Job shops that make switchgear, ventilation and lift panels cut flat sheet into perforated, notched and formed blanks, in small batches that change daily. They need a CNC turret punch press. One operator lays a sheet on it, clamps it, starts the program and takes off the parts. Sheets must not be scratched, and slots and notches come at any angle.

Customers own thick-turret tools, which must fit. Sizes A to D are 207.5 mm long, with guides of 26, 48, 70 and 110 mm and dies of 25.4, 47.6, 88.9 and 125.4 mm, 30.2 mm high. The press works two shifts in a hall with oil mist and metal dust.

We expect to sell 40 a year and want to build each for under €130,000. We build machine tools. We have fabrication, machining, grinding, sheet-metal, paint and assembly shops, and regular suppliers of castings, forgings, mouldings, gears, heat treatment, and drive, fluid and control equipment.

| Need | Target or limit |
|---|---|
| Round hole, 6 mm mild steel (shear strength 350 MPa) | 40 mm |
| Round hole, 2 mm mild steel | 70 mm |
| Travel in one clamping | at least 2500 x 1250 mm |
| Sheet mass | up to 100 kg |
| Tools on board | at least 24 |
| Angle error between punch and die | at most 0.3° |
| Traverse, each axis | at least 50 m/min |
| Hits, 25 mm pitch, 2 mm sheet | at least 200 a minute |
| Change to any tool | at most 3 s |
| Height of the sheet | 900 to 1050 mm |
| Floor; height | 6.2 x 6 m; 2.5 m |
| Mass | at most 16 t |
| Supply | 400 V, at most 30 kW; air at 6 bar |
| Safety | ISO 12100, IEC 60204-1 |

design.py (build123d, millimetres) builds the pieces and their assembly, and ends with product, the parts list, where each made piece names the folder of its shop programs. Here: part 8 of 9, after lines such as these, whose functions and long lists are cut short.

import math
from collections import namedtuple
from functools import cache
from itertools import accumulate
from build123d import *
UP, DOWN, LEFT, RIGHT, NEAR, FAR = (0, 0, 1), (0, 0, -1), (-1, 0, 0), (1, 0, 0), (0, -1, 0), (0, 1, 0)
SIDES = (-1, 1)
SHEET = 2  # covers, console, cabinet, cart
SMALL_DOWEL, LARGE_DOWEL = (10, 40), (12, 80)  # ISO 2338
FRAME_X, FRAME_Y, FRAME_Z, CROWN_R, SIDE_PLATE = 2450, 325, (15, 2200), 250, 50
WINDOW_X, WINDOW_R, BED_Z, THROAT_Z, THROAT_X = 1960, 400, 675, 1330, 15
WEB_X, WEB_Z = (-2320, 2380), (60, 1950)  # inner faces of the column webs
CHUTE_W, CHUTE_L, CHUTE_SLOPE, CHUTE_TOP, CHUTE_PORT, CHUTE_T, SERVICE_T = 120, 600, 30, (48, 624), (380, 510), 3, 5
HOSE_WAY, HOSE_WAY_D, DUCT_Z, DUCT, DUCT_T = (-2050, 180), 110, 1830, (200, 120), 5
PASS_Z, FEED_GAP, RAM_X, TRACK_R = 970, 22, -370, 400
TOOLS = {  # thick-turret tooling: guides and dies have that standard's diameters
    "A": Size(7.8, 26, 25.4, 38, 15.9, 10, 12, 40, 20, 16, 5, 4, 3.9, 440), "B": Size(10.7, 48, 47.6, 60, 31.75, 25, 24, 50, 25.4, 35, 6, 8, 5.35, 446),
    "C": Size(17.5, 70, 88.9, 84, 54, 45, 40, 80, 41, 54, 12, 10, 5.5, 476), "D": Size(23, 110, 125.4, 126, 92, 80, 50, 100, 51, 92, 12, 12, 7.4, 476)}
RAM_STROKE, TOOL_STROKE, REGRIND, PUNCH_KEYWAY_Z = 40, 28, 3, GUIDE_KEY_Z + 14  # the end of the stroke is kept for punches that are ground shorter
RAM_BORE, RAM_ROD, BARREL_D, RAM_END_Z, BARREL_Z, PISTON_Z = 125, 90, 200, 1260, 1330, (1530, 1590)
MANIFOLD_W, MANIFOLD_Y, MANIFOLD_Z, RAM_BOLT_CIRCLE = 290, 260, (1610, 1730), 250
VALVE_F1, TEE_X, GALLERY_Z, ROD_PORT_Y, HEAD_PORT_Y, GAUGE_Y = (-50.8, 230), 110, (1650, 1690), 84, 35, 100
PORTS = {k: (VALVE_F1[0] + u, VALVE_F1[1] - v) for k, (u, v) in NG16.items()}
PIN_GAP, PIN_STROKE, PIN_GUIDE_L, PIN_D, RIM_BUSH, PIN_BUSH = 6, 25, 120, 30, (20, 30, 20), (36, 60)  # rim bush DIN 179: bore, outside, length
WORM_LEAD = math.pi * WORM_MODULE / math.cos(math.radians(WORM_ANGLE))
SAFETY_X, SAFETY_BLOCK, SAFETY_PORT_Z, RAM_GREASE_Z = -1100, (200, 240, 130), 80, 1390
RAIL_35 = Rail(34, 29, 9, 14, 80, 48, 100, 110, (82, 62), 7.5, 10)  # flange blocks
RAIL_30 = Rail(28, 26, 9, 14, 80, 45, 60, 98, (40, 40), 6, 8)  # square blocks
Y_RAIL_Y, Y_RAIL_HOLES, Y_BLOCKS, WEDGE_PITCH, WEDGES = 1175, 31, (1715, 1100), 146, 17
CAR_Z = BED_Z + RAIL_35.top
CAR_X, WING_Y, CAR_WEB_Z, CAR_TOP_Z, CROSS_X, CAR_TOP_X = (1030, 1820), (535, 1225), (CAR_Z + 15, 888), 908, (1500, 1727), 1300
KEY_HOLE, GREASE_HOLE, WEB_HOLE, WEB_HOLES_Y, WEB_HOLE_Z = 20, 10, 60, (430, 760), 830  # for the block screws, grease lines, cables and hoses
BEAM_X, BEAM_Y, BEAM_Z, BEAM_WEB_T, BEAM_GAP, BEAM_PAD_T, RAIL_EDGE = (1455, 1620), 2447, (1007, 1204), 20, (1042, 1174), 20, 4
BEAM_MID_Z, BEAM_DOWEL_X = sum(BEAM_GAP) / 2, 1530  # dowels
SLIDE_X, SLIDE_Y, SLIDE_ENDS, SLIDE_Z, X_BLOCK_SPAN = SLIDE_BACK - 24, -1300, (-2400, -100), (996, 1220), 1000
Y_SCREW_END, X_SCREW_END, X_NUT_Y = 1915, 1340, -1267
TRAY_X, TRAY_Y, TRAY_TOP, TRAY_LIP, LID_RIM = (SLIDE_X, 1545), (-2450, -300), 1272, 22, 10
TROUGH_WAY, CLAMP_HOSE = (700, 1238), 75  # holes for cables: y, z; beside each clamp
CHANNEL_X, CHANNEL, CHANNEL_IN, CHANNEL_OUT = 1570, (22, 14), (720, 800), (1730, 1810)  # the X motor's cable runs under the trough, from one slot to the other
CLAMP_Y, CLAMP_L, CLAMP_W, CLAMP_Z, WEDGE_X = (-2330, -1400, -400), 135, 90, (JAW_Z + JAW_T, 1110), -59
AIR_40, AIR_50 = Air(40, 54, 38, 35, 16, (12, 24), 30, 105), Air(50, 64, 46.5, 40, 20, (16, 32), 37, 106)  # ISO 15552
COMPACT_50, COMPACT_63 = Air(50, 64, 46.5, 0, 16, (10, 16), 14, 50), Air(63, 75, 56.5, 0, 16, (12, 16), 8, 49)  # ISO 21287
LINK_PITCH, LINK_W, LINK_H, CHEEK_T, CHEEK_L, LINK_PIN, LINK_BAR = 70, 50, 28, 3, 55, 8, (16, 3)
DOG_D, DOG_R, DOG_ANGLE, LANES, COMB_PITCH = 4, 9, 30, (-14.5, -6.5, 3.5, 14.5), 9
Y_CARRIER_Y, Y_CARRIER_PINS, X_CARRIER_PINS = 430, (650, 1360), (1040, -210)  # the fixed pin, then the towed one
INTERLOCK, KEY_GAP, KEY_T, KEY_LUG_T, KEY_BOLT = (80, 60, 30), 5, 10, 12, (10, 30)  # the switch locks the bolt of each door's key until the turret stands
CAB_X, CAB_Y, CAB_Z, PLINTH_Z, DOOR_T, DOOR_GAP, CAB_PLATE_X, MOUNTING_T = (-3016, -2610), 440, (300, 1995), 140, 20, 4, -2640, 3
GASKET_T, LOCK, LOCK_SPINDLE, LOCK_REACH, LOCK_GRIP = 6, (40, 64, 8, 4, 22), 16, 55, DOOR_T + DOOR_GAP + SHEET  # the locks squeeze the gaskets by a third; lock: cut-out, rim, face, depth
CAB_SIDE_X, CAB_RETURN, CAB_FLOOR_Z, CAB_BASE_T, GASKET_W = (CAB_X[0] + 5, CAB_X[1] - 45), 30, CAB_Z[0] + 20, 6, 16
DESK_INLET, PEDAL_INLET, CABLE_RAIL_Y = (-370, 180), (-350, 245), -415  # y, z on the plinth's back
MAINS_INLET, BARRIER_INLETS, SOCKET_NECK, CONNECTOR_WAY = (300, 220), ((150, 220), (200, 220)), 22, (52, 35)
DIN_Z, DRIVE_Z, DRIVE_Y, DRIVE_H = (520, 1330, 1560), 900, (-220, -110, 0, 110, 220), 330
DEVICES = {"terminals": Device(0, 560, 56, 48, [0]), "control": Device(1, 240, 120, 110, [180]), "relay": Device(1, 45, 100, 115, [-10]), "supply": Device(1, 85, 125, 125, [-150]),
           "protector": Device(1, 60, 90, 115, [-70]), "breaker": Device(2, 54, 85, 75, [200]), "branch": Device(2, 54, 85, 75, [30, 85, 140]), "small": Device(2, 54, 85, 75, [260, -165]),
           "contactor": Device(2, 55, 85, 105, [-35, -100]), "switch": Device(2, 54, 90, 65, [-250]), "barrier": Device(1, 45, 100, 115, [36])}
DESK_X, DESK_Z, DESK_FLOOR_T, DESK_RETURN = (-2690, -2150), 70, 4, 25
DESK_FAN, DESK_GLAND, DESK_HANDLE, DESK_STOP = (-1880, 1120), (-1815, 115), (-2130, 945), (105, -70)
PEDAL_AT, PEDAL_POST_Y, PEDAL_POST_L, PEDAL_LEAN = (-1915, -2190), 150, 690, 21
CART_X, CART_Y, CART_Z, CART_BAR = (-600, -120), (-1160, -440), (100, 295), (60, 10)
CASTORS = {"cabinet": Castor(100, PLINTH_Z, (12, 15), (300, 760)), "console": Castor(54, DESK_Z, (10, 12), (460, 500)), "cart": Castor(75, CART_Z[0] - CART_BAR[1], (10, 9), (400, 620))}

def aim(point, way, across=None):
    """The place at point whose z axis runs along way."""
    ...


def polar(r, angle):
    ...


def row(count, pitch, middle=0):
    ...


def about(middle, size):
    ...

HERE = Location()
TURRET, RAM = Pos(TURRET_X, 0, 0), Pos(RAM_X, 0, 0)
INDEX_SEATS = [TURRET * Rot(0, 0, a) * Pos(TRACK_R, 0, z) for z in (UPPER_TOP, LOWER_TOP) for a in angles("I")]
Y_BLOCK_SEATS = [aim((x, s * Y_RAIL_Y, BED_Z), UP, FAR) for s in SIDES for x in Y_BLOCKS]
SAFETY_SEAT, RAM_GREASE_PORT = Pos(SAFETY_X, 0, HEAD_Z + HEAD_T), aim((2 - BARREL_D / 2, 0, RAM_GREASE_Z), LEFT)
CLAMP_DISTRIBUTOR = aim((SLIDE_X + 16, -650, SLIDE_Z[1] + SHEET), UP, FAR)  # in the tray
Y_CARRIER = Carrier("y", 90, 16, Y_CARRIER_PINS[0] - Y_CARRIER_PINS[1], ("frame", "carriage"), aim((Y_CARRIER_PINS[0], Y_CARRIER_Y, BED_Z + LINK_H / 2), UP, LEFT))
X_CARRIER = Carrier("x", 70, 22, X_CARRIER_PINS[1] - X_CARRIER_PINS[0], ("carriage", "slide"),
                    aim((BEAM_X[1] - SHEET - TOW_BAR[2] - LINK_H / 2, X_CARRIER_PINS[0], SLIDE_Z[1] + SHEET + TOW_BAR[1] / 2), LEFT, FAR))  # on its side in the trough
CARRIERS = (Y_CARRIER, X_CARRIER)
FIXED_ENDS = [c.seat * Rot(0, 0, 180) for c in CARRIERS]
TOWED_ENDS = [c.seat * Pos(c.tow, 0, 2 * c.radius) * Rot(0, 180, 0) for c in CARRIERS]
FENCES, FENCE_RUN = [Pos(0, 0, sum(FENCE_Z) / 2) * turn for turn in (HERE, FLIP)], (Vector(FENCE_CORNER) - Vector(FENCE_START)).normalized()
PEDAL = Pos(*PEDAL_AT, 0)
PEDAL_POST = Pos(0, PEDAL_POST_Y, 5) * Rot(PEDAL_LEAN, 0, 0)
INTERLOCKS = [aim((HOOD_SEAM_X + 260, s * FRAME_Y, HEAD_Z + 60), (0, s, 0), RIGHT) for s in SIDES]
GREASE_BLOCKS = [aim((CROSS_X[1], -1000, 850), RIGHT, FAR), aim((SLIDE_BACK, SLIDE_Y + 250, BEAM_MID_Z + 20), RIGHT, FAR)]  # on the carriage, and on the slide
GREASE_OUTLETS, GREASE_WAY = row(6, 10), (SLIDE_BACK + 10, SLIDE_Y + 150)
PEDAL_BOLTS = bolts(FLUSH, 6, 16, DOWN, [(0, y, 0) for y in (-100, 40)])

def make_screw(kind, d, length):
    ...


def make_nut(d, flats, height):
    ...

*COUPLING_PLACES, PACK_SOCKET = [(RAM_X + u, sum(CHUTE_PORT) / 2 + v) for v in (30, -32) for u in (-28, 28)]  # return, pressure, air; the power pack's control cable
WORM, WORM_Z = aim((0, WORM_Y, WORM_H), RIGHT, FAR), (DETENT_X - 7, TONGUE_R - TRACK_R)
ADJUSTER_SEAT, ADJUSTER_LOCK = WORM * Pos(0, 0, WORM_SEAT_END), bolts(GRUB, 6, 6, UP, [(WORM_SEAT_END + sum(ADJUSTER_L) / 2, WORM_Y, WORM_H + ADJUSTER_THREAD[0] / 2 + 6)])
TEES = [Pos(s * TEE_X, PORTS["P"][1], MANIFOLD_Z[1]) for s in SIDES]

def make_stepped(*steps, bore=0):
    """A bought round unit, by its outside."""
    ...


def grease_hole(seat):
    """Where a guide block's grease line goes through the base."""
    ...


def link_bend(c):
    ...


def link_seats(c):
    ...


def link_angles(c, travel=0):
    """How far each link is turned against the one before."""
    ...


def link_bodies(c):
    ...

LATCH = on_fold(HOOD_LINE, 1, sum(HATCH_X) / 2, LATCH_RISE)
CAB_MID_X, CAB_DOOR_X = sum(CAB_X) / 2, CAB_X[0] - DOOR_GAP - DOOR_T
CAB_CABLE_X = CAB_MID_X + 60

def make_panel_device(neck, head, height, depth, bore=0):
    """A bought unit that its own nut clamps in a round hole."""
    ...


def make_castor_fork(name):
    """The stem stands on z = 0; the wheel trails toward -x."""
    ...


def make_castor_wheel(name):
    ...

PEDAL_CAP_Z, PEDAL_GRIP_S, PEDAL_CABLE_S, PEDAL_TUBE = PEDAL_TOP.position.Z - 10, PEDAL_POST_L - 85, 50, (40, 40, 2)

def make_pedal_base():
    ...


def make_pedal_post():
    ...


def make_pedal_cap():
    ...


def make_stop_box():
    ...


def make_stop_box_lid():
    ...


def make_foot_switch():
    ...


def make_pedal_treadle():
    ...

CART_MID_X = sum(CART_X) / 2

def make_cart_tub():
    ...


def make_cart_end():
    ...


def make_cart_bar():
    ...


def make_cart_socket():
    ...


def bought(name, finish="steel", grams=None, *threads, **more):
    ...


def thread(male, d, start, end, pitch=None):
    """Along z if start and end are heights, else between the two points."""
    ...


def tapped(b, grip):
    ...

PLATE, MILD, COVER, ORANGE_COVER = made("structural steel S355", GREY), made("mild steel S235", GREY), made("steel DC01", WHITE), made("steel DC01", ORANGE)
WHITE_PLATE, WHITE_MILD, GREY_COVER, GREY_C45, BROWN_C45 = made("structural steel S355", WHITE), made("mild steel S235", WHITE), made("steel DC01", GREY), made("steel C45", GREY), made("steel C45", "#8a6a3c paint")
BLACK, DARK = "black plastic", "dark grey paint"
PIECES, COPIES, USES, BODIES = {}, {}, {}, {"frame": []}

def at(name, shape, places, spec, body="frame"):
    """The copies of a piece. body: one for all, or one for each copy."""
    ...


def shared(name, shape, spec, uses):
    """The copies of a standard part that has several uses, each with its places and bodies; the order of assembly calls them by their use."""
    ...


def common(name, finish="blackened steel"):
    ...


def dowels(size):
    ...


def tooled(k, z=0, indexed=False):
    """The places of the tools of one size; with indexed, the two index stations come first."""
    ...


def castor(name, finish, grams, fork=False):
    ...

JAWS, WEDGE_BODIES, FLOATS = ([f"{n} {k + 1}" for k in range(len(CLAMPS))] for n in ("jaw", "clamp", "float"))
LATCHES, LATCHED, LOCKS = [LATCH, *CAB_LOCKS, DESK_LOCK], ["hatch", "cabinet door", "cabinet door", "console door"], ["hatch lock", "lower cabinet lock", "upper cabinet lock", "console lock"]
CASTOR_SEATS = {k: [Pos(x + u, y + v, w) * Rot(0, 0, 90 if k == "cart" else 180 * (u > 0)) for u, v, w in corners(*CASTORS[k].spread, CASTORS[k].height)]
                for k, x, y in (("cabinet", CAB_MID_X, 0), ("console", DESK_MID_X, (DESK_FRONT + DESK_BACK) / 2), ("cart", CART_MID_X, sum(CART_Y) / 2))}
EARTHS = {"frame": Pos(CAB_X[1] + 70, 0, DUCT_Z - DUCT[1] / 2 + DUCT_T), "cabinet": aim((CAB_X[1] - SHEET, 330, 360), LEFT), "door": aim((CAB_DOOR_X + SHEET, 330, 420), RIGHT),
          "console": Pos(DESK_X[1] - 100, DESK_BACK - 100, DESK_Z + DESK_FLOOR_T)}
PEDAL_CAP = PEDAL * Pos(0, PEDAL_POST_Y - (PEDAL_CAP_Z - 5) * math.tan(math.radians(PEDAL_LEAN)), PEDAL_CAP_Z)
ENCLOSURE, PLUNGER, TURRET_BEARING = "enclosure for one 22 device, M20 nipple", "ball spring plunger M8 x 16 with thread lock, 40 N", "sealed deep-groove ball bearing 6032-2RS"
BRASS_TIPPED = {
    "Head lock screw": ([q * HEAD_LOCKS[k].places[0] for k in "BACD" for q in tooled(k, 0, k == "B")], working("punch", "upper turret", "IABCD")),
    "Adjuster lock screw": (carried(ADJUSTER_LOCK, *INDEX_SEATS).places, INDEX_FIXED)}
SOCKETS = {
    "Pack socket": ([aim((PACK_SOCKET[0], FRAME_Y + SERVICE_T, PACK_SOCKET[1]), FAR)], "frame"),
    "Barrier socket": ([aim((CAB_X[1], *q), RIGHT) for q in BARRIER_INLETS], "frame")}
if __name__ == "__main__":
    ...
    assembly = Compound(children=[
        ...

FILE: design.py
        *at("Pedal base", make_pedal_base(), PEDAL, MILD),  # Pedal base
        *at("Pedal post", make_pedal_post(), PEDAL * PEDAL_POST, MILD),  # Pedal post
        *at("Pedal cap", make_pedal_cap(), PEDAL_CAP, MILD),  # Pedal cap
        *at("Stop box", make_stop_box(), PEDAL_CAP, bought(ENCLOSURE, BLACK, 100, thread(True, 20, 0, 4, 1.5))),  # Stop box
        *at("Stop box lid", make_stop_box_lid(), PEDAL_CAP, bought(ENCLOSURE, "#e6d020 plastic", 50)),  # Stop box lid
        *at("Pedal grip", make_stepped(-52, (10, 0), (34, 8), (27, 115)), PEDAL * PEDAL_POST * aim((0, -20, PEDAL_GRIP_S), NEAR), bought("cylindrical grip 27 x 115 with M10 stud", BLACK, 120, thread(True, 10, -52, 0))),  # Pedal grip
        *at("Grip nut", make_nut(10, 16, 8.4), PEDAL * PEDAL_POST * aim((0, 20, PEDAL_GRIP_S), FAR), bought("ISO4032 M10", "zinc steel")),  # Grip nut
        *at("Foot switch", make_foot_switch(), PEDAL, bought("hooded foot switch 24 V", "#e0a800 paint", 1800, *tapped(PEDAL_BOLTS, 5))),  # Foot switch
        *at("Foot switch treadle", make_pedal_treadle(), PEDAL, bought("hooded foot switch 24 V", BLACK, 200)),  # Foot switch treadle
        *at("Cart tub", make_cart_tub(), HERE, GREY_COVER),  # Cart tub
        *at("Cart end", make_cart_end(), [Pos(0, y, 0) for y in (CART_Y[0] + SHEET / 2, CART_Y[1] - SHEET / 2)], GREY_COVER),  # Cart end
        *at("Cart socket", make_cart_socket(), HERE, MILD),  # Cart socket
        *at("Cart bar", make_cart_bar(), [Pos(x, sum(CART_Y) / 2, 0) for x in row(2, CASTORS["cart"].spread[0], CART_MID_X)], MILD),  # Cart bar
        *at("Cart castor", make_castor_fork("cart"), CASTOR_SEATS["cart"], castor("cart", "zinc steel", 350, True)),  # Cart castor
        *at("Cart wheel", make_castor_wheel("cart"), CASTOR_SEATS["cart"], castor("cart", "dark grey plastic", 120)),  # Cart wheel

        *common("Cap screw M16x80"),  # Cap screw M16x80
        *common("Cap screw M16x40"),  # Cap screw M16x40
        *common("Cap screw M12x45"),  # Cap screw M12x45
        *common("Cap screw M12x35"),  # Cap screw M12x35
        *common("Cap screw M10x35"),  # Cap screw M10x35
        *common("Cap screw M8x40"),  # Cap screw M8x40
        *common("Cap screw M8x35"),  # Cap screw M8x35
        *common("Cap screw M8x30"),  # Cap screw M8x30
        *common("Cap screw M8x25"),  # Cap screw M8x25
        *common("Cap screw M8x16"),  # Cap screw M8x16
        *common("Cap screw M5x16"),  # Cap screw M5x16
        *common("Set screw M8x12"),  # Set screw M8x12
        *common("Button screw M6x12"),  # Button screw M6x12
        *common("Button screw M5x10", "zinc steel"),  # Button screw M5x10
        *common("Button screw M4x6", "zinc steel"),  # Button screw M4x6
        *common("Countersunk screw M8x30", "zinc steel"),  # Countersunk screw M8x30
        *common("Countersunk screw M6x16", "zinc steel"),  # Countersunk screw M6x16
        *dowels(LARGE_DOWEL),  # Dowel 12x80
        *dowels(SMALL_DOWEL),  # Dowel 10x40
        *shared("Lock screw", make_screw(*ADJUSTER_LOCK[:3]), bought("set screw M6 x 6 with brass tip", "blackened steel", 1, thread(True, 6, -6, 0)), BRASS_TIPPED),  # Lock screw
        *shared("Panel socket", make_panel_device(SOCKET_NECK, 26, 24, 20), bought("panel socket M23, 12 poles, 24 V, clamp nut", "nickel", 60), SOCKETS),  # Panel socket
    ])

    def named(names):
        """The copies of each piece or use in a list of names; a name with a number is that one copy."""
        return [c for n in names.split(", ") for c in ([n] if n in COPIES else USES.get(n) or [c for c in COPIES if c.rpartition("-")[0] == n])]

    @cache
    def extent(copy):
        place, box = COPIES[copy]
        points = [tuple((place * Pos(x, y, z)).position) for x in (box.min.X, box.max.X) for y in (box.min.Y, box.max.Y) for z in (box.min.Z, box.max.Z)]
        return [(min(v), max(v)) for v in zip(*points)]

    def middle(copy):
        return [sum(span) / 2 for span in extent(copy)]

    def touching(these, those, how="weld"):
        """Joins each of these to all of those that it meets."""
        return [[a, b, how] for a in named(these) for b in named(those) if all(p[0] < q[1] + 0.1 and q[0] < p[1] + 0.1 for p, q in zip(extent(a), extent(b)))]

    def nearest(these, those, how):
        return [[a, min(named(those), key=lambda b: math.dist(middle(a), middle(b))), how] for a in named(these)]

    def inside(names, where):
        return ", ".join(c for c in named(names) if where(*middle(c)))

    def side(names, s):
        return inside(names, lambda x, y, z: y * s > 0)

    def spot(place, *point):
        return [round(v, 3) for v in (place * Pos(*(point or (0, 0, 0)))).position]

    def heading(place, way=UP):
        return [round(a - b, 5) for a, b in zip((place * Pos(*way)).position, place.position)]

    OWN, OUT = "along its own axis", "away from the frame"
    ON_RAILS = "Terminal row, Control unit, Barrier relay, Safety relay, Circuit protector, Power supply, Small breaker-1, Circuit breaker, Branch breaker, Contactor, Small breaker-2, Main switch"

    def put(names, way=OWN, travel=None):
        """A step for each piece and direction; copies that come the same way go in together."""
        steps = []
        for name in names.split(", "):
            ways = {}
            for c in named(name):
                ways.setdefault(tuple(heading(COPIES[c][0]) if way == OWN else (0, math.copysign(1, middle(c)[1]), 0) if way == OUT else way), []).append(c)
            for w, copies in ways.items():
                steps.append({"put": copies, "from": list(w), "travel": travel or round(COPIES[copies[0]][1].size.Z + 10)})
        return steps

    def unit(names, way, travel):
        """The parts of a bought unit, in one step."""
        return [{"put": named(names), "from": list(way), "travel": travel}]

    def along(names, *moves):
        return [{"put": [names] if names[0] == "@" else named(names), "path": [list(m) for m in moves]}]

    def sideways(names, first, out):
        """Each side's copies come in from that side, then make their last move."""
        return [step for name in names.split(", ") for s in SIDES if side(name, s) for step in along(side(name, s), first, (0, out * s, 0))]

    def singly(names, travel):
        return [step for c in named(names) for step in put(c, OWN, travel)]

    def aside(group, steps, *moves):
        return [{"group": group, "steps": steps}, *along("@" + group, *moves)]

    def in_place(names, how):
        return [{"put": [c], "in_place": how} for c in named(names)]

    def nth(names, *numbers):
        return ", ".join(f"{n}-{k}" for n in names.split(", ") for k in numbers)

    def each(part):
        return ", ".join(f"{k} {part}" for k in TOOLS)

    def chained(lists):
        return [q for items in lists for q in items]

    def rim_bushes(way):
        """Those over the pass line (1), or under it (-1)."""
        return inside("Rim bush", lambda x, y, z: (z - PASS_Z) * way > 0)

    joins = [
        *touching("Bed plate, Head plate, Throat plate, Left web, Right web, Frame rib, Strap rib, Foot plate, Foot rib, Shelf, Far shelf, Shelf rib, Hood rail, Hinge rail, Stay bracket", "Side plate"),
        *touching("Frame rib, Strap rib, Strap bar, Left web, Right web", "Bed plate, Head plate, Throat plate"), *touching("Foot rib", "Foot plate"), *touching("Shelf rib", "Shelf, Far shelf"),
        ["Slug chute-1", "Side plate-1", "weld"], *touching("Cable duct", "Left web, Duct flange"), *nearest("Floor pad", "Jack screw", "rests"),
        *touching("Drive riser, Drive shelf", "Drive plate"), *touching("Y stop block", "Bed plate"), *touching("X stop block", "Lower beam flange, Upper beam flange"),
        *touching("Turret bearing inner", "Lower spindle, Upper spindle", "press"), *touching("Turret bearing outer", "Lower disc, Upper disc", "press"),
        *touching(rim_bushes(-1), "Lower disc", "press"), *touching(rim_bushes(1), "Upper disc", "press"),
        *touching(each("sleeve") + ", Index bush", "Upper disc", "press"), *touching("Die index bush, Holder dowel", "Lower disc", "press"),
        *nearest("Guide key", "Index guide", "press"), *nearest("Die key", "Index die", "press"), *touching("Spindle dowel", "Head plate", "press"), *nearest("Pin bush, Bracket dowel", "Upper pin bracket, Lower pin bracket", "press"),
        *chained(nearest(f"{k} guide" + ", Index guide-2" * (k == "B"), f"{k} lifter spring", "rests") for k in TOOLS),
        *chained(nearest(inside(f"{k} lifter spring", lambda x, y, z: math.dist((x, y), (RAM_X, 0)) > 1), f"{k} sleeve" + ", Punch index sleeve" * (k == "B"), "rests") for k in TOOLS),
        *chained(nearest(inside(f"{k} stripping spring", lambda x, y, z: math.dist((x, y), (RAM_X, 0)) > 1), f"{k} guide" + ", Index guide" * (k == "B"), "rests") for k in TOOLS),
        *nearest("Worm wheel", "Punch index sleeve, Die index sleeve", "press"), *nearest("Worm bearing inner", "Worm", "press"), *nearest(nth("Worm bearing outer", 1, 3, 5, 7), "Index housing", "press"),
        *touching("Pillow block ring, Locking ring, Turret coupling", "Drive shaft, Drive sprocket, Turret motor shaft", "clamp"),
        *touching("Ram bush", "Ram cylinder", "press"), ["Sensor magnet-1", "Ram-1", "glue"], *touching("Striker pin", "Ram", "press"),
        ["Small band clamp-1", "Accumulator-1", "clamp"], ["Large band clamp-1", "Pressure accumulator-1", "clamp"],
        *touching("Thrust bearing inner, End bearing inner", "Y screw, X screw", "press"), *nearest("End bearing outer, " + nth("Thrust bearing outer", 5, 6), "Y end housing, X end housing", "press"),
        *touching("Y coupling, X coupling", "Y screw, X screw, Y motor shaft, X motor shaft", "clamp"),
        *touching("Outer wing web, Inner wing web, Front cross web, Rear cross web, Carriage gusset", "Carriage base, Wing top"), *touching("Carriage back", "Carriage base, Carriage gusset"), *touching("Front cross web, Rear cross web", "Outer wing web"),
        *touching("Wing tie, Wing deck", "Outer wing web, Inner wing web"), *touching("Beam upright, Cowl post, Cowl lug", "Wing top"), *touching("Beam pad", "Beam upright"),
        *touching("Cowl side", "Cowl"), *touching("Lower beam flange, Upper beam flange, Beam end", "Beam web"), *touching("Tray end", "Slide tray"), *nearest("Jaw pin", "Clamp body", "press"), *nearest("Roller pin", "Upper jaw", "press"), *nearest("Float pin", "Clamp base", "press"),
        *nearest("Beam dowel", "Beam pad", "press"), *touching("Cable grommet", "Cable trough", "snap"), *touching("Hose grommet", "Slide tray", "snap"),
        *touching("Tow plate", "Front cross web"), *touching("Carrier bar", "Cable trough, Slide tray"),
        *touching("Centre side tube, Centre cross tube", "Centre deck"), *touching("Guard wall", "Centre cross tube"), *touching("Table joist, Table end joist", "Table edge tube, Table bearer"),
        *touching("Table leg", "Table bearer, Table tie"), *nearest("Levelling foot", "Table leg", "press"), *touching("Origin plate", "Table joist"),
        *touching("Front fascia", "Table edge tube"), *touching("End fascia", "Table end joist"), *touching("Blanking plug", "Front fascia", "snap"),
        *touching("Hood end", "Near hood, Far hood"), *touching("Skirt end, Skirt nose", "Near skirt, Far skirt"), *touching("Door stop, Latch keeper", "Near hood, Far hood"),
        ["Near door end-1", "Near hood door-1", "weld"], ["Far door end-1", "Far hood door-1", "weld"], *touching("Pane", "Near hood, Far hood, Near hood door, Far hood door", "glue"),
        *touching("Hood hinge, Hatch hinge, Hinge", "Hinge rail, Near skirt, Cabinet shell, Console left side"), *touching("Skirt grip", "Near skirt, Far skirt", "snap"),
        *touching("Hood hinge leaf, Hatch hinge leaf, Hinge leaf, Stay lug, Key lug", "Near hood door, Far hood door, Hatch, Cabinet door, Console door"),
        *touching("Latch, Filter fan, Outlet filter", "Hatch, Cabinet door, Console door, Console right side", "snap"),
        *touching("Cabinet lid, Cabinet floor, Cabinet plinth, Plate boss", "Cabinet shell"), *touching("Cabinet base", "Cabinet plinth"),
        *[[f"Earth boss-{k}", f"{on}-1", "weld"] for k, on in enumerate(("Cable duct", "Cabinet shell", "Cabinet door", "Console floor"), 1)],
        *touching("Lifting lug", "Cabinet lid"), *touching("Cabinet gasket", "Cabinet shell", "glue"), *touching(ON_RAILS, "DIN rail", "clamp"),
        *touching("Switch handle, Stop button, Conduit gland, Barrier socket, Pack socket", "Cabinet door, Operator panel, Stop box lid, Cabinet plinth, Console right side, Service plate", "clamp"),
        *touching("Console left side, Console right side, Console floor", "Console front"), *touching("Console gasket", "Console left side, Console right side", "glue"),
        *touching("Pedal base, Pedal cap", "Pedal post"), *touching("Cart end, Cart socket, Cart bar", "Cart tub")]

    def index_steps(liner, sleeve, numbers):
        steps = put(liner, UP, 110) + put(sleeve, UP, 200) + put(nth("Wheel key", *numbers))
        for k in numbers:
            worm = {**put(f"Worm-{k}", OWN, 150)[0], "lead": WORM_LEAD, "at": spot(INDEX_SEATS[k - 1] * WORM)}
            out = worm["from"]
            steps += aside(f"index gear {k}", [*put(f"Index housing-{k}", UP), *bearing("Worm bearing", 2 * k - 1, out, 120), *along(f"Worm wheel-{k}", (0, 0, -40)), worm, *bearing("Worm bearing", 2 * k, out, 60),
                                               *put(f"Worm adjuster-{k}", OWN, 60), *put(f"Adjuster lock screw-{k}"), *unit(nth("Worm detent, Detent ball", k), UP, 25)], (0, 0, 100))
            steps += put(nth("Index housing screw", *range(3 * k - 2, 3 * k + 1)))
        return steps

    def punch_steps():
        """Each punch gets its spring and head on the bench, and drops into its guide."""
        tools = [(k, n) for k in "BACD" for n in range(1, len(tooled(k, 0, k == "B")) + 1)]
        return chained(aside(f"tool {lock}", put(f"{punch}, {k} stripping spring-{n}, {k} punch head-{n}", UP, 100) + put(f"Head lock screw-{lock}", OWN, 40), (0, 0, 220))
                       for lock, (punch, (k, n)) in enumerate(zip(named("Index punch, B punch, A punch, C punch, D punch"), tools), 1))

    def bearing(name, k, way, travel):
        return unit(nth(f"{name} inner, {name} outer", k), way, travel)

    def pin_steps(k, bracket):
        steps = put(bracket, UP) + put(f"Pin bush-{k}") + unit(nth("Pin cylinder, Pin cylinder rod", k), LEFT, 100) + put(nth("Pin cylinder screw", *range(4 * k - 3, 4 * k + 1)), OWN, 140) + put(f"Shot pin-{k}", RIGHT, 90)
        return aside(f"shot pin {k}", steps, (-40, 0, 0), (0, 0, (-5, 70)[k - 1]), (0, -700, 0)) + put(nth("Pin bracket screw", *range(4 * k - 3, 4 * k + 1))) + put(nth("Bracket dowel", 2 * k - 1, 2 * k))

    def index_drive_steps(k, bracket, *moves):
        steps = unit(nth("Index motor, Index motor shaft", k), UP, 10) + put(f"Index fork-{k}", LEFT, 30) + put(f"Fork screw-{k}") + put(bracket, FAR, 60) + put(nth("Index motor screw", *range(4 * k - 3, 4 * k + 1)))
        return aside(f"index drive {k}", steps, (25, 0, 0), *moves) + put(nth("Index bracket screw", 2 * k - 1, 2 * k), OWN, 150)

    def screw_end_steps(k, axis, way, reach):
        back = tuple(-Vector(way))
        housing = [*put(f"{axis} drive housing", UP), *bearing("Thrust bearing", 2 * k, back, 60), *bearing("Thrust bearing", 2 * k - 1, back, 60), *put(f"Bearing cap-{k}", back, 20),
                   *put(nth("Bearing cap screw", *range(4 * k - 3, 4 * k + 1)))]
        far_end = bearing("End bearing", 1, back, 60) if axis == "Y" else bearing("Thrust bearing", 6, back, 60) + bearing("Thrust bearing", 5, back, 60)
        return [*far_end, *put(f"Lock nut-{k + 2}", back, 40), *aside(f"{axis} drive end", housing, tuple(Vector(way) * reach)),
                *put(f"Lock nut-{k}, {axis} coupling", way, reach), *unit(f"{axis} motor, {axis} motor shaft", way, reach), *put(f"{axis} motor screw")]

    def carrier_steps(k, axis):
        """Each link's cheeks are sprung over the pins of the one before."""
        ends = put(nth("Carrier fixed end, Carrier towed end", k)) + put(nth("Carrier screw", 2 * k - 1, 2 * k, 2 * k + 3, 2 * k + 4))
        return ends + in_place(f"{axis} carrier link", "opened")

    def table_steps(s):
        frame = [*put(side("Table bearer", s), UP, 100), *put(side("Table leg", s), DOWN, 100), *put(side("Table joist, Table end joist", s), UP, 100), *put(side("Table edge tube", s), UP, 100),
                 *put(side("Front fascia", s), OUT, 60), *chained(put(f"End fascia-{2 + s + k}", way, 60) for k, way in enumerate((LEFT, RIGHT))), *put(side("Table tie", s), RIGHT, 100), *put(side("Levelling foot", s), DOWN, 100)]
        origin = [*put("Origin plate", DOWN, 50), *unit("Origin cylinder, Origin rod", DOWN, 80), *put("Origin screw"), *put("Origin pin, Origin panel", UP, 60)] * (s < 0)
        top = [step for name in ("Table end sheet", "End sheet screw", "Table panel", "Ball unit") for step in along(side(name, s), (0, 0, 60))]
        return aside(f"table {s}", frame + origin + top, (0, 1500 * s, 0)) + put(side("Tie screw", s)) + put(side("Blanking plug", s))

    def latch_steps(*numbers):
        """The tongue is fed through the cut-out, then the housing snaps in."""
        moves = (0, 0, LOCK[4] + 1), (0, (LOCK_SPINDLE / 2 - LOCK_REACH) / 2, 0), (0, 0, 20)
        return chained(along(nth("Latch, Latch cam", k), *[heading(LATCHES[k - 1], m) for m in moves]) for k in numbers)

    def guard_steps(k):
        def fed(names, *moves):
            return along(names, *[heading(FENCES[k - 1], m) for m in moves])
        away, out = FENCE_RUN * -450, Vector(NEAR) * 300
        return [*fed(f"Guard panel-{k}", Vector(NEAR) * 40, away, out), *fed(nth("Guard panel screw", 4 * k - 3, 4 * k - 2), Vector(RIGHT) * 8, out),
                *fed(nth("Guard panel screw", 4 * k - 1, 4 * k), FENCE_RUN.cross(Vector(UP)) * 40, away, out)]

    def hood_steps(s, k, name):
        hatch = put("Latch keeper", FAR, 40) + aside("hatch", put("Hatch", UP) + latch_steps(1), heading(LATCH, (0, -14, 0)), (0, -100, 0))
        fixed = put(f"{name} hood", UP) + put(f"Hood end-{k}", LEFT, 20) + put(side("Door stop", s), (0, -s, 0), 20) + put(f"Pane-{3 * k - 2}", (0, -s, 0), 20) + hatch * (s < 0)
        skirt = put(f"{name} skirt", UP) + put(side("Skirt end, Skirt nose", s), UP, 600) + unit("Hatch hinge, Hatch hinge leaf", FAR, 30) * (s < 0) + put(side("Skirt grip", s))
        door = put(f"{name} hood door", UP) + put(f"{name} door end, Stay lug-{k}, Key lug-{k}, " + nth("Pane", 3 * k - 1, 3 * k), (0, -s, 0), 250) + put(f"Interlock key-{k}, Handle-{k}, " + nth("Handle screw", 2 * k - 1, 2 * k))
        return [*aside(f"{name} skirt", skirt, (0, 300 * s, 0)), *aside(f"{name} hood", fixed, (0, 300 * s, 0)), *unit(nth("Gas spring tube, Gas spring rod", k), (0, s, 0), 300), *put(f"Stay screw-{k}"),
                *unit(nth("Hood hinge, Hood hinge leaf", k), UP, 40), *aside(f"{name} door", door, (0, 300 * s, 0)), *put(f"Stay screw-{k + 2}")]

    def hinge_steps(way, *numbers):
        return chained(unit(nth("Hinge, Hinge leaf", k), way, 40) for k in numbers)

    def castor_steps(name):
        return chained(unit(nth(f"{name} castor, {name} wheel", k), DOWN, 50) for k in range(1, 5))

    order = [
        # The frame is welded, stress-relieved, machined and painted.
        *put("Side plate-1", UP), *put("Bed plate, Head plate, Throat plate, Left web, Right web, Frame rib, Strap rib, Strap bar, Side plate-2", FAR, 700), *put("Y stop block", UP, 60), *put("Slug chute", heading(Rot(CHUTE_SLOPE, 0, 0), NEAR), 700),
        *put("Foot plate, Foot rib, Shelf, Far shelf, Shelf rib, Hood rail, Hinge rail, Stay bracket", OUT, 1000), *aside("duct", put("Cable duct", UP) + put("Earth boss-1, Duct flange", LEFT, 100), (-200, 0, 0)),
        *sideways("Jack screw, Steady screw", (0, 0, 110), 900), *put("Floor pad", DOWN),
        # Y axis
        *put("Y rail", UP, 60), *put("Y rail screw"), *put("Rail wedge", UP), *put("Wedge screw, Y dog"), *put("Y block", RIGHT, 1100), *along(nth("Y shock absorber", 1, 2), (-200, 0, 0), (0, 0, 100), (0, -1500, 0)),
        *aside("carriage", [*put("Carriage base", UP), *put("Front cross web, Rear cross web, Inner wing web, Outer wing web, Carriage gusset, Carriage back, Wing tie, Wing top, Wing deck, Beam upright, Beam pad, Cowl post, Cowl lug, Tow plate", UP, 400)], (0, -2600, 0)),
        *chained(along(inside("Y block screw", lambda x, y, z: y * s > Y_RAIL_Y), (0, 0, 28), (0, 300 * s, 0)) for s in SIDES), *along(inside("Y block screw", lambda x, y, z: abs(y) < Y_RAIL_Y), (0, 0, 260)),
        *along("Y end housing", (0, 0, 320), (0, -1500, 0)), *along(nth("Y shock absorber", 3, 4), (90, 0, 0), (0, 0, 320), (0, -1500, 0)), *unit("Y screw, Y nut", RIGHT, 2600), *put(nth("Ball nut screw", *range(1, 9))),
        *screw_end_steps(1, "Y", RIGHT, 700), *put("Y housing screw", UP, 230), *put("Y sensor", UP, 60), *carrier_steps(1, "Y"),
        *put("Table post", UP, 40), *aside("centre table", put("Centre deck", UP) + put("Centre side tube, Centre cross tube, Guard wall", DOWN, 60), (0, 0, 5), (-400, 0, 0), (0, 0, 370), (0, -2000, 0)), *put("Post screw"),
        # Turret and its drive
        *aside("turret drive", [*put("Drive plate", UP), *put("Drive riser, Drive shelf", RIGHT, 250), *put("Drive jack screw"),
                                *aside("drive shaft", [*put("Drive shaft", UP), *unit(nth("Pillow block, Pillow block ring", 1), DOWN, 200), *unit(nth("Pillow block, Pillow block ring", 2), UP, 210),
                                                       *put("Drive sprocket-1, Locking ring-1", DOWN, 80), *put("Drive sprocket-2, Locking ring-2", UP, 200), *put("Coupling key"), *put("Turret coupling", UP, 200)], (250, 0, 0)),
                                *put("Pillow block screw"), *unit("Turret motor, Turret motor shaft", UP, 120), *singly("Turret motor screw", 45)], (0, 0, 1600)),
        *along("Drive plate screw", (450, 0, 0), (0, -700, 0)), *along("Lower spindle", (0, 0, 20), (0, -900, 0)), *along("Lower spindle screw", (0, 0, 250), (0, -700, 0)), *bearing("Turret bearing", 1, UP, 200),
        *aside("lower turret", [*put("Lower disc", UP), *put(rim_bushes(-1)), *put("Turret sprocket-1", DOWN, 50), *put(nth("Sprocket screw", 1, 2, 3, 4)), *index_steps("Die index bush", "Die index sleeve", (3, 4)),
                                *put("Holder dowel"), *put(each("die holder"), UP, 100), *put("Die holder screw", OWN, 120), *put(each("die"), UP, 50),
                                *chained(aside(f"index die {k}", put(f"Index die-{k}", UP) + put(f"Die key-{k}"), (0, 0, 50)) for k in (1, 2)), *put("Die screw", OWN, 70)], (0, 0, 320), (0, -1500, 0)),
        *bearing("Turret bearing", 2, UP, 200), *put("Spindle cap-1, " + nth("Spindle cap screw", 1, 2, 3), UP, 200),
        *chained(along(n, (0, -400, 0), (-150, 0, 0), (0, -400, 0)) for n in ("Anvil shim", "Anvil")), *chained(along(side("Anvil screw", s), (0, 0, 50), (0, 350 * s, 0), (-150, 0, 0), (0, 400 * s, 0)) for s in SIDES), *pin_steps(2, "Lower pin bracket"),
        *put("Turret post, Turret deck, Turret panel, Turret panel screw", UP, 130), *sideways("Rear post", (0, 0, 130), 900),
        *put("Rear deck, Rear post screw, Rear panel, Rear panel screw", UP, 130),

        *aside("upper turret", [*put("Upper disc", UP), *put(rim_bushes(1)), *put("Turret sprocket-2", UP, 50), *put(nth("Sprocket screw", 5, 6, 7, 8)), *put(each("sleeve"), UP, 110), *index_steps("Index bush", "Punch index sleeve", (1, 2)),
                                *bearing("Turret bearing", 3, UP, 60), *put("Upper spindle", UP, 500), *bearing("Turret bearing", 4, DOWN, 60), *put("Spindle cap-2", DOWN), *put(nth("Spindle cap screw", 4, 5, 6)),
                                *chained(aside(f"index guide {k}", put(f"Index guide-{k}", UP) + put(f"B lifter spring-{k}", DOWN, 130) + put(f"Guide key-{k}"), (0, 0, 220)) for k in (1, 2)),
                                *put("A lifter spring, C lifter spring, D lifter spring", UP, 220), *along(", ".join(named("B lifter spring")[2:]), (0, 0, 220)),
                                *put(each("guide"), UP, 220), *punch_steps()], (0, -1500, 0)),
        *put("Upper spindle screw, Spindle dowel"), *pin_steps(1, "Upper pin bracket"), *in_place("Chain", "threaded"),
        *put("Chain tensioner", OUT, 600), *put("Tensioner screw"), *put("Near chain guard, Far chain guard", OUT, 600), *sideways("Guard screw", (0, 0, -20), 400),
        *index_drive_steps(1, "Upper index bracket", (0, 0, -95), (0, 900, 0)), *index_drive_steps(2, "Lower index bracket", (0, 140, 0), (-25, 0, 0), (0, 230, 0), (-170, 0, 0), (0, 300, 0), (-300, 0, 0), (0, 800, 0)),
        *chained(aside(f"hold-down {k}", [*put(f"Hold-down bracket-{k}", UP), *unit(nth("Hold-down cylinder, Hold-down rod", k), DOWN, 20), *put(nth("Hold-down cylinder screw", *range(4 * k - 3, 4 * k + 1))), *put(f"Hold-down pad-{k}", DOWN, 50)], (0, 0, -45), (0, 900 * s, 0)) for k, s in enumerate(SIDES, 1)),
        *sideways("Hold-down bracket screw", (0, 0, -100), 400), *put("Hold-down plate, Hold-down plate screw", UP, 18), *put("Corner panel", OUT, 400), *sideways("Corner panel screw", (0, 0, 30), 600),
        # Ram
        *aside("ram", [*put("Ram cylinder", UP), *put("Ram bush", DOWN, 130), *in_place("Rod seal, Rod wiper", "opened"),
                       *aside("piston", put("Ram, Sensor magnet", UP) + in_place("Piston seal, Wear ring", "opened"), (0, 0, 360)), *put("Striker", DOWN, 60), *put("Striker pin, Cover ring, Gallery ring")], (0, 0, 1000)), *put("Grease fitting"),
        *aside("manifold", [*put("Manifold", UP), *put("Oil plug, Relief valve, Pressure sensor, Port ring, Servo valve, Valve screw, Small valve screw, Ram sensor, Oil tee, Tee plug")], (0, 0, 720)), *put("Ram screw"),
        *put("Safety block", UP, 700), *put("Safety block screw"), *put("Small band clamp, Large band clamp", UP, 300), *along("Band clamp screw", (70, 0, 0), (0, 0, 500)), *put("Accumulator, Pressure accumulator"),
        # X axis
        *aside("beam", [*put("Beam web", UP), *put("Lower beam flange, Upper beam flange, X stop block", LEFT, 200), *put("Beam end", OUT, 20), *put("X rail, X rail screw"),
                        *along(nth("X block", 1, 3), (0, -360, 0), (-100, 0, 0)), *along(nth("X block", 2, 4), (0, 2700, 0), (-100, 0, 0)),
                        *aside("x screw", [*unit("X screw, X nut", UP, 10), *put("Nut bracket", NEAR, 250), *put(nth("Ball nut screw", *range(9, 17))), *put("X shock absorber", OWN, 100), *put("X end housing", NEAR, 80),
                                           *screw_end_steps(2, "X", FAR, 300)], (-220, 0, 0)),
                        *put("X housing screw", LEFT, 180), *put("Limit switch", LEFT, 60), *put("Limit switch screw"),
                        *aside("clamp slide", put("Clamp slide", UP) + put("Grease distributor-2, " + nth("Distributor screw", 3, 4)), (-80, 0, 0)), *put("X block screw, Nut bracket screw")], (0, -5200, 0)),
        *put("Beam screw", OWN, 47), *put("Beam dowel", DOWN, 45), *aside("trough", put("Cable trough, Carrier bar-1", UP, 60), (0, 0, 60)), *put("Trough screw, Cable grommet"),
        *aside("slide tray", put("Slide tray, Carrier bar-2", UP, 60) + put("Tray end", NEAR, 20), (0, 0, 40)), *put("Tray screw, Hose grommet, Clamp distributor, Clamp distributor screw"), *carrier_steps(2, "X"), *put("Tray lid, Lid screw", UP, 20),
        *put("Centre panel, Centre panel screw, Wing panel, Wing panel screw", UP, 18), *put("Clamp sensor", UP, 40),
        *chained(aside(f"clamp {k}", [*put(f"Clamp body-{k}", UP), *unit(nth("Clamp cylinder, Clamp cylinder rod", k), UP, 70), *put(nth("Clamp cylinder screw", 2 * k - 1, 2 * k)), *put(f"Clamp wedge-{k}", DOWN, 120),
                                      *aside(f"upper jaw {k}", put(nth("Upper jaw, Jaw roller", k), UP, 40) + put(f"Roller pin-{k}"), (0, 0, -120)),
                                      *put(f"Jaw pin-{k}", NEAR, 100), *put(f"Jaw spring-{k}, Lower jaw-{k}", DOWN, 40), *put(nth("Jaw screw", *range(4 * k - 3, 4 * k + 1))),
                                      *put(f"Clamp base-{k}", RIGHT, 40), *put(f"Float pin-{k}", NEAR, 100), *put(f"Float spring-{k}, " + nth("Float screw", 2 * k - 1, 2 * k), LEFT, 90), *put(f"Clamp lock screw-{k}")], (0, -2200, 0)) for k in (3, 2, 1)),
        *put("Grease distributor-1, " + nth("Distributor screw", 1, 2)), *put("Valve terminal, Junction box, Terminal screw", UP, 80), *chained(aside(f"cowl {s}", put(side("Cowl", s), UP) + put(side("Cowl side", s), LEFT, 250), (0, 0, 360)) for s in SIDES), *put("Cowl screw"),
        # Services and guards
        *put("Interlock, Air unit, Greaser, Frame valves, Unit screw"), *put("Partition", NEAR, 100), *put("Partition screw"), *put("Service plate", FAR, 20), *put("Bulkhead coupling, Pack socket"),
        *hood_steps(-1, 1, "Near"), *hood_steps(1, 2, "Far"), *put("Hood screw"),
        *guard_steps(1), *guard_steps(2),
        *put("Lower end cover, Upper end cover", RIGHT, 20), *put("Crown cover, Top cover", UP, 300), *put("Frame cover screw"),
        # Side tables
        *table_steps(-1), *table_steps(1),
        # Cabinet, console, pedal and cart
        *aside("cabinet", [*put("Cabinet shell", UP), *put("Cabinet lid, Lifting lug", UP, 40), *put("Cabinet floor", DOWN, 40), *put("Cabinet plinth", DOWN, 170), *put("Cabinet base", DOWN, 20), *put("Plate boss, Earth boss-2", LEFT, 450), *castor_steps("Cabinet"),
                           *along("Cable rail", (-60, 0, 0), (0, 100, 0), (-400, 0, 0)), *put("Cable rail screw, Pedal connector, Connector screw, Barrier socket"),
                           *aside("switchgear", [*put("Mounting plate", UP), *put("DIN rail, DIN rail screw, Index amplifier, Servo amplifier, Amplifier screw"),
                                                 *put(ON_RAILS, NEAR, 750)], (-450, 0, 0)),
                           *put("Mounting plate screw"), *put("Cabinet side, Cabinet side screw", NEAR, 20), *put(nth("Conduit gland", 1, 2))], (-100, 0, 0)),
        *put("Duct screw"), *put("Cabinet gasket", LEFT, 50), *aside("cabinet door", put("Cabinet door", UP) + put("Earth boss-3") + latch_steps(2, 3), (0, 18, 0), (-150, 0, 0)), *hinge_steps(FAR, 1, 2, 3),
        *put("Filter fan-1, Outlet filter, Switch handle, Stop button-1"),
        *aside("console", [*put("Console front", UP), *put("Console left side, Console right side, Console floor", FAR, 600), *put("Earth boss-4"), *castor_steps("Console"), *put("Console handle"), *along(nth("Handle screw", 5, 6), (-60, 0, 0), (0, 500, 0)),
                           *put("Screen, Keyboard, Operator panel, Panel screw, Stop button-2, Filter fan-2, Conduit gland-3"),
                           *put("Console gasket", FAR, 50), *aside("console door", put("Console door", UP) + latch_steps(4), (-15, 0, 0), (0, 60, 0)), *hinge_steps(LEFT, 4, 5)], (0, -800, 0)),
        *aside("pedal", [*put("Pedal base", UP), *put("Pedal post, Pedal cap", UP, 100), *unit("Stop box, Stop box lid", heading(PEDAL_CAP), 60), *put("Stop button-3, Pedal grip, Grip nut"), *unit("Foot switch, Foot switch treadle", NEAR, 300), *put("Pedal screw")], (0, -800, 0)),
        *aside("cart", [*put("Cart tub", UP), *put("Cart end", UP, 220), *put("Cart socket, Cart bar", DOWN, 20), *castor_steps("Cart")], (-100, 0, 0), (0, -2200, 0))]

    def joint(name, kind, on, point, axis, span=None, moves=None, **more):
        return {"name": name, "type": kind, "on": on, "moves": moves or name, "at": list(point), "axis": list(axis), **({"range": list(span)} if span else {}), **more}

    def door(name, pin, swing, holds_by):
        unlocked = {lock: 90 for lock, on in zip(LOCKS, LATCHED) if on == name}
        return joint(name, "hinge", "frame", spot(pin), heading(pin), (0, swing), holds_by=holds_by, **({"after": unlocked} if unlocked else {}))

    def link_joints(c):
        bodies = link_bodies(c)
        return [joint(n, "hinge", on, spot(seat), heading(seat, NEAR), (round(-bent, 2), round(link_bend(c) - bent, 2)), limp=True)
                for n, on, seat, bent in zip(bodies, [c.ends[0], *bodies], link_seats(c), link_angles(c))]

    def traverse(seconds, moves):
        steps, count = [], round(24 * seconds)
        for k in range(1, count + 1):
            pose = {n: round(a + (b - a) * math.sin(math.pi / 2 * k / count) ** 2, 1) for n, (a, b) in moves.items()}
            for c in CARRIERS:
                pose |= {n: round(now - drawn, 4) for n, now, drawn in zip(link_bodies(c), link_angles(c, pose[f"{c.axis} axis"]), link_angles(c))}
            steps.append({"move": pose, "seconds": round(seconds / count, 4), "steady": True})
        return steps

    def stops(name, span, *pairs):
        return [{"joint": name, "at": end, "between": pair.split(", ")} for end, pair in zip(span, pairs if len(pairs) > 1 else pairs * 2)]

    def drive(name, by, rated, peak, speed, **more):
        return {"joint": name, "by": by.split(", "), "rated": rated, "peak": peak, "speed": speed, "brake": False, **more}

    def thread_through(d, finish, points):
        return {"d": d, "finish": finish, "through": [[body, [round(v, 1) for v in q], [round(v, 3) for v in way.normalized()]] for body, q, way in points]}

    def loose_cable(d, leaving, *points):
        """A conduit that lies on the floor and ends in one of the cabinet's glands."""
        points = [Vector(q) for q in points]
        ways = [Vector(leaving), *(b - a for a, b in zip(points, points[2:])), Vector(LEFT)]
        return thread_through(d, "#c9c9c4 plastic", [("frame", q, way) for q, way in zip(points, ways)])

    def spliced(*lengths):
        """One cable along several ways, such as through a conduit; it is of the last one's kind."""
        return {**lengths[-1], "through": chained(c["through"] for c in lengths)}

    def laid(d, finish, *runs):
        """A cable, hose or pipe. Each run is a body and its corners, bent to four diameters; from one run to the next it moves in a loop."""
        points = []
        for body, *turns in runs:
            for k, (a, b) in enumerate(zip(map(Vector, turns), map(Vector, turns[1:]))):
                bend = (b - a).normalized() * min(4 * d, (b - a).length / 2 - 1)
                points += [(body, a + bend * (k > 0), b - a), (body, b - bend * (k < len(turns) - 2), b - a)]
        return thread_through(d, finish, points)

    def from_cabinet(y, z, start, lane):
        """From a unit on the mounting plate, up its front, through the duct and into the left column."""
        return "frame", (start, y, z), (start, y, z + 60), (CAB_PLATE_X - 210, y, z + 60), (CAB_PLATE_X - 210, y, DUCT_Z - 120), (CAB_PLATE_X - 210, *lane), (WEB_X[0] + 24, *lane)

    def from_amplifier(k, *lane):
        return from_cabinet(DRIVE_Y[k], DRIVE_Z + DRIVE_H / 2, CAB_PLATE_X - 120, lane)

    def from_control(y, *lane, on="control"):
        return from_cabinet(y, DIN_Z[1] + DEVICES[on].h / 2, CAB_PLATE_X - 50, lane)

    def pole(k, way, beside=0, copy=0, level=100):
        """The terminal on top of a device (way 1) or under it (-1), and the level at which its wire turns."""
        device = DEVICES[k]
        y, z = device.places[copy] + beside, DIN_Z[device.rail]
        return (WIRE_X, y, z + way * device.h / 2), (WIRE_X, y, z + way * level)

    def drive_pole(k, way, beside=0, level=60):
        return [(WIRE_X, DRIVE_Y[k] + beside, DRIVE_Z + way * z) for z in (DRIVE_H / 2, DRIVE_H / 2 + level)]

    def wired(d, finish, a, b, lane=None):
        """From one terminal to another; where their levels differ, by a lane at the side of the plate."""
        return laid(d, finish, ("frame", *a, *[(WIRE_X, lane, q[1][2]) for q in (a, b) if lane], *b[::-1]))

    def to_door(d, finish, a, lane, level, *on_door):
        """From a terminal round the hinge, in a loop, and along the door."""
        run = on_door[0][0]
        return laid(d, finish, ("frame", *a, (WIRE_X, lane, a[1][2]), (WIRE_X, lane, level), (CAB_X[0] + 220, lane + 30, level), (CAB_X[0] + 120, lane + 30, level)), ("cabinet door", (run, CAB_Y - 170, level), *on_door))

    def from_gland(d, finish, inlet, end):
        y, z = inlet
        return laid(d, finish, ("frame", (CAB_X[1] - 10, y, z), (CAB_CABLE_X, y, z), (CAB_CABLE_X, 0.9 * y, CAB_FLOOR_Z - 30), (CAB_CABLE_X, 0.9 * y, CAB_FLOOR_Z + 40), *end[::-1]))

    def behind(seat, u=0, v=0, depth=50):
        """A plug at the back of a panel in the console."""
        return spot(seat, u, v, -depth), spot(seat, u, v, -110)

    def to_interlock(s):
        x, y, z = spot(INTERLOCKS[s > 0], -INTERLOCK[0] / 2, 0, 15)
        return laid(6, SIGNAL, (*from_control(DEVICES["relay"].places[0] + 10 * s, 20 * s, 1785, on="relay"), (WEB_X[0] + 24, 215 * s, 1720), (-2020, 215 * s, 1370), (-1880, 215 * s, 1370), (-1880, y + 60 * s, 1370), (-1880, y + 60 * s, 1500), (-1800, y, z - 30), (-1200, y, z - 30), (-1150, y, z), (x, y, z)))

    def along_bed(y, z, drop):
        """Down the left column from height z and on to the bed, at y."""
        return (WEB_X[0] + 24, y, z), (WEB_X[0] + drop, y, z - 200), (WEB_X[0] + drop, y, BED_Z + 9)

    def in_lane(end, lane, *places):
        """Points in one of a carrier's lanes, so far behind the pin of an end bracket."""
        return [spot(end, u, LANES[lane] * (-1 if end in FIXED_ENDS else 1), 0) for u in places]

    def through_carrier(c, lane):
        """The runs of a line under each link's cross bar."""
        return [(body, *[spot(seat, u, LANES[lane], 0) for u in about(LINK_PITCH / 2, LINK_BAR[0])]) for body, seat in zip(link_bodies(c), link_seats(c))]

    def to_carriage(d, finish, lane, on_frame, *on_carriage):
        """From the bed through the Y carrier and both cross webs; the first two lanes go on to the near wing, the others to the far one."""
        v, y, over, box_x = LANES[lane], Y_CARRIER_Y - LANES[lane], BED_Z + 24, sum(CROSS_X) / 2 + LANES[lane]
        out = WEB_HOLES_Y[1] * SIDES[lane > 1] - v
        across = [(box_x, y, 872), (box_x, -600, 872)] if lane < 2 else [(box_x, y, WEB_HOLE_Z)]
        return laid(d, finish, (*on_frame, (860 - v, *on_frame[-1][1:]), (860 - v, 262, over), (860 - v, y, over), *in_lane(FIXED_ENDS[0], lane, 130, 20)), *through_carrier(Y_CARRIER, lane),
                    ("carriage", *in_lane(TOWED_ENDS[0], lane, 20, 90), (CROSS_X[0], y, WEB_HOLE_Z), (CROSS_X[0] + 60, y, WEB_HOLE_Z), *across, (box_x, out, WEB_HOLE_Z), (1770 + v, out, WEB_HOLE_Z), *on_carriage))

    def tray_level(lane):
        return in_lane(TOWED_ENDS[1], lane, 0)[0][2] + 8

    def to_slide(d, finish, lane, in_cowl, leaving, *on_slide):
        """From the near cowl along the trough, through the X carrier, and in the tray as far as y = leaving."""
        (y, z), x, level = (a + b for a, b in zip((-way_y, way_z), polar(5, 90 * lane))), 1592 + 7 * lane, tray_level(lane)
        in_trough = [(1650, y, z), (x - 12, y, z), *[(x, v, BEAM_Z[1] + SHEET + d / 2) for v in (100 - way_y, way_y + 60)]]
        in_tray = [(TOWED_ENDS[1].position.X, v, level) for v in (TRAY_Y[1], leaving)]
        return laid(d, finish, ("carriage", *in_cowl, *in_trough, *in_lane(FIXED_ENDS[1], lane, 130, 20)), *through_carrier(X_CARRIER, lane), ("slide", *in_lane(TOWED_ENDS[1], lane, 20, 60), *in_tray, *on_slide))

    def out_of_tray(y, u=0, v=0):
        """Through the grommet beside a clamp; u and v: the place in the bundle."""
        hose, x = y - CLAMP_HOSE + u, SLIDE_X + WEDGE_X - v
        return (1410, hose, way_z + v), (x, hose, way_z + v), (x, hose, 1195)

    def to_clamp(k, n, finish, z):
        """Line n from the distributor to clamp k, where it meets the cylinder at height z."""
        (x, y, _), way = CLAMP_DISTRIBUTOR.position, out_of_tray(CLAMP_Y[k], *polar(2.4, 120 * n))
        outlet, lane, level = y + (-30, -18, 30)[k], 1428 + 6 * k, way_z - 8 + 6 * n
        return laid(4, finish, ("slide", (x + 12, outlet, level), (lane, outlet, level), (lane, way[0][1], way[0][2]), *way[1:]),
                    (FLOATS[k], (*way[-1][:2], 1190), (*way[-1][:2], z), (way[-1][0], CLAMP_Y[k] - COMPACT_63.square / 2, z)))

    def under_trough(beside):
        """From the far cowl through the channel in the beam's flange, and down into the beam."""
        x, z = CHANNEL_X + beside, BEAM_Z[1] - CHANNEL[1] / 2
        return (1670, way_y + beside, way_z), (x, way_y + beside, way_z), (x, CHANNEL_IN[1] - 20, z), (x, CHANNEL_OUT[1] - 20, z)

    def oil_pipes(s, y, down, coupling):
        """From a tee on the manifold to the safety block, and from there to the service plate."""
        top, port, (x, z) = MANIFOLD_Z[1] + 110, SAFETY_SEAT.position.Z + SAFETY_PORT_Z, COUPLING_PLACES[coupling]
        left, right = about(SAFETY_X, SAFETY_BLOCK[0])
        return [laid(30, "zinc steel", ("frame", (RAM_X + s * TEE_X, PORTS["P"][1] - 50, top), (RAM_X + s * TEE_X, y, top), (right + 200, y, top), (right + 200, y, port), (right, y, port))),
                laid(25, "zinc steel", ("frame", (left, y, port), (left - 200, y, port), (left - 200, y, top), (down[0], y, top), (*down, top - 200), (*down, 370), (down[0] + 200, y + 20, 370), (x, y + 20, 370),
                                        (x, y + 120, z), (x, FRAME_Y - 25, z)))]

    def from_valves(z, *turns):
        return laid(8, AIR, ("frame", (-2090, -FRAME_Y - 35, z), (-1900, -FRAME_Y - 35, z), *turns))

    def greased(body, block_k, outlet, *turns):
        return laid(4, GREASE, (body, *[spot(GREASE_BLOCKS[block_k], GREASE_OUTLETS[outlet], v, 10) for v in (-26, -44)], *turns))

    def into_box(s):
        """From the distributor through the rear cross web, and along the carriage's box to side s."""
        y, z = WEB_HOLES_Y[1], WEB_HOLE_Z - 20
        return (FACE, -y - 60, 770), (FACE + 15, -y, z), (1660, -y, z), *[(1660, -200, CAR_WEB_Z[1] - 20), (1660, 200, CAR_WEB_Z[1] - 20), (1660, y, z)] * (s > 0)

    def to_y_block(k, *turns):
        (x, y, _), hole, z = Y_BLOCK_SEATS[k].position, grease_hole(Y_BLOCK_SEATS[k]), CAR_Z - 10
        return *turns, (*hole, CAR_Z + 50), (*hole, z), (hole[0], y, z), (x + RAIL_35.block_l / 2, y, z)

    def to_x_block(seat):
        _, y, z = seat.position
        end, level = y - math.copysign(RAIL_30.block_l / 2, y - SLIDE_Y), BEAM_MID_Z - 40
        return *[(GREASE_WAY[0], (end + SLIDE_Y + 250) / 2 if y > SLIDE_Y else X_NUT_Y + 60, v) for v in (level, z)], (GREASE_WAY[0], end, z)

    pins_out = {"after": {"upper pin": PIN_STROKE, "lower pin": PIN_STROKE}}
    air = {c: round(0.6 * math.pi / 4 * c.bore ** 2) - spring for c, spring in ((AIR_40, 0), (AIR_50, 130), (COMPACT_50, 70), (COMPACT_63, 0))}  # N at 6 bar, less the return spring
    ram_axis, jaw_lift = (RAM_X, 0, PASS_Z), 2.9
    stroke = [{"move": {"ram": depth}, "seconds": 0.25} for depth in (RAM_STROKE - REGRIND, 0)]
    POWER, SIGNAL, AIR, GREASE, MAINS, EARTH = "orange plastic", "grey plastic", "black plastic", "#c9c45a plastic", "#202020 plastic", "#8fb52a plastic"
    WIRE_X, DOOR_RUN, FACE, COLUMN = CAB_PLATE_X - 30, CAB_DOOR_X + 20, CROSS_X[1] + 10, -WINDOW_X - 30
    earth = {k: (spot(q, 0, 0, 14), spot(q, 0, 0, 50)) for k, q in EARTHS.items()}
    desk_gland, post = (DESK_X[1] - 10, *DESK_GLAND), PEDAL * PEDAL_POST
    floor, way_y, way_z = 17, *TROUGH_WAY
    air_in = COUPLING_PLACES[2]
    desk_conduit = loose_cable(32, RIGHT, (DESK_X[1] + 44, *DESK_GLAND), (-2020, -1790, 90), (-1930, -1560, floor), (-1960, -1250, floor), (-2130, -1090, 50), (-2330, -1150, floor), (-2330, -1280, floor),
                               (-2080, -1230, floor), (-1830, -1190, floor), (-1850, -950, floor), (-2200, -700, floor), (-2450, -420, 110), (CAB_X[1] + 44, *DESK_INLET))
    pedal_conduit = loose_cable(24, FAR, (PEDAL_AT[0] + 33, PEDAL_AT[1] + 70, 60), (PEDAL_AT[0] + 50, -2000, 45), (-1850, -1800, 13), (-1860, -1450, 13), (-2000, -1080, 13), (-2290, -760, 13), (-2430, -480, 150),
                                (CAB_X[1] + 80, *PEDAL_INLET))
    in_valve = {k: spot(RAM, *q, MANIFOLD_Z[1] + 10) for k, q in PORTS.items()}
    oil_ways = [(spot(RAM * TEES[1], 0, -40, 110), in_valve["P"]), (in_valve["T"], spot(RAM * TEES[0], 0, -40, 110)),
                (in_valve["A"], spot(RAM, PORTS["A"][0], HEAD_PORT_Y, PISTON_Z[1] + 1.5)), (in_valve["B"], spot(RAM, 0, RAM_ROD / 2 + 8, PISTON_Z[0] - 20))]

    product = {
        "name": "CNC turret punch press",
        "yearly": 40,
        "pieces": PIECES,
        "bodies": BODIES,
        "joins": joins,
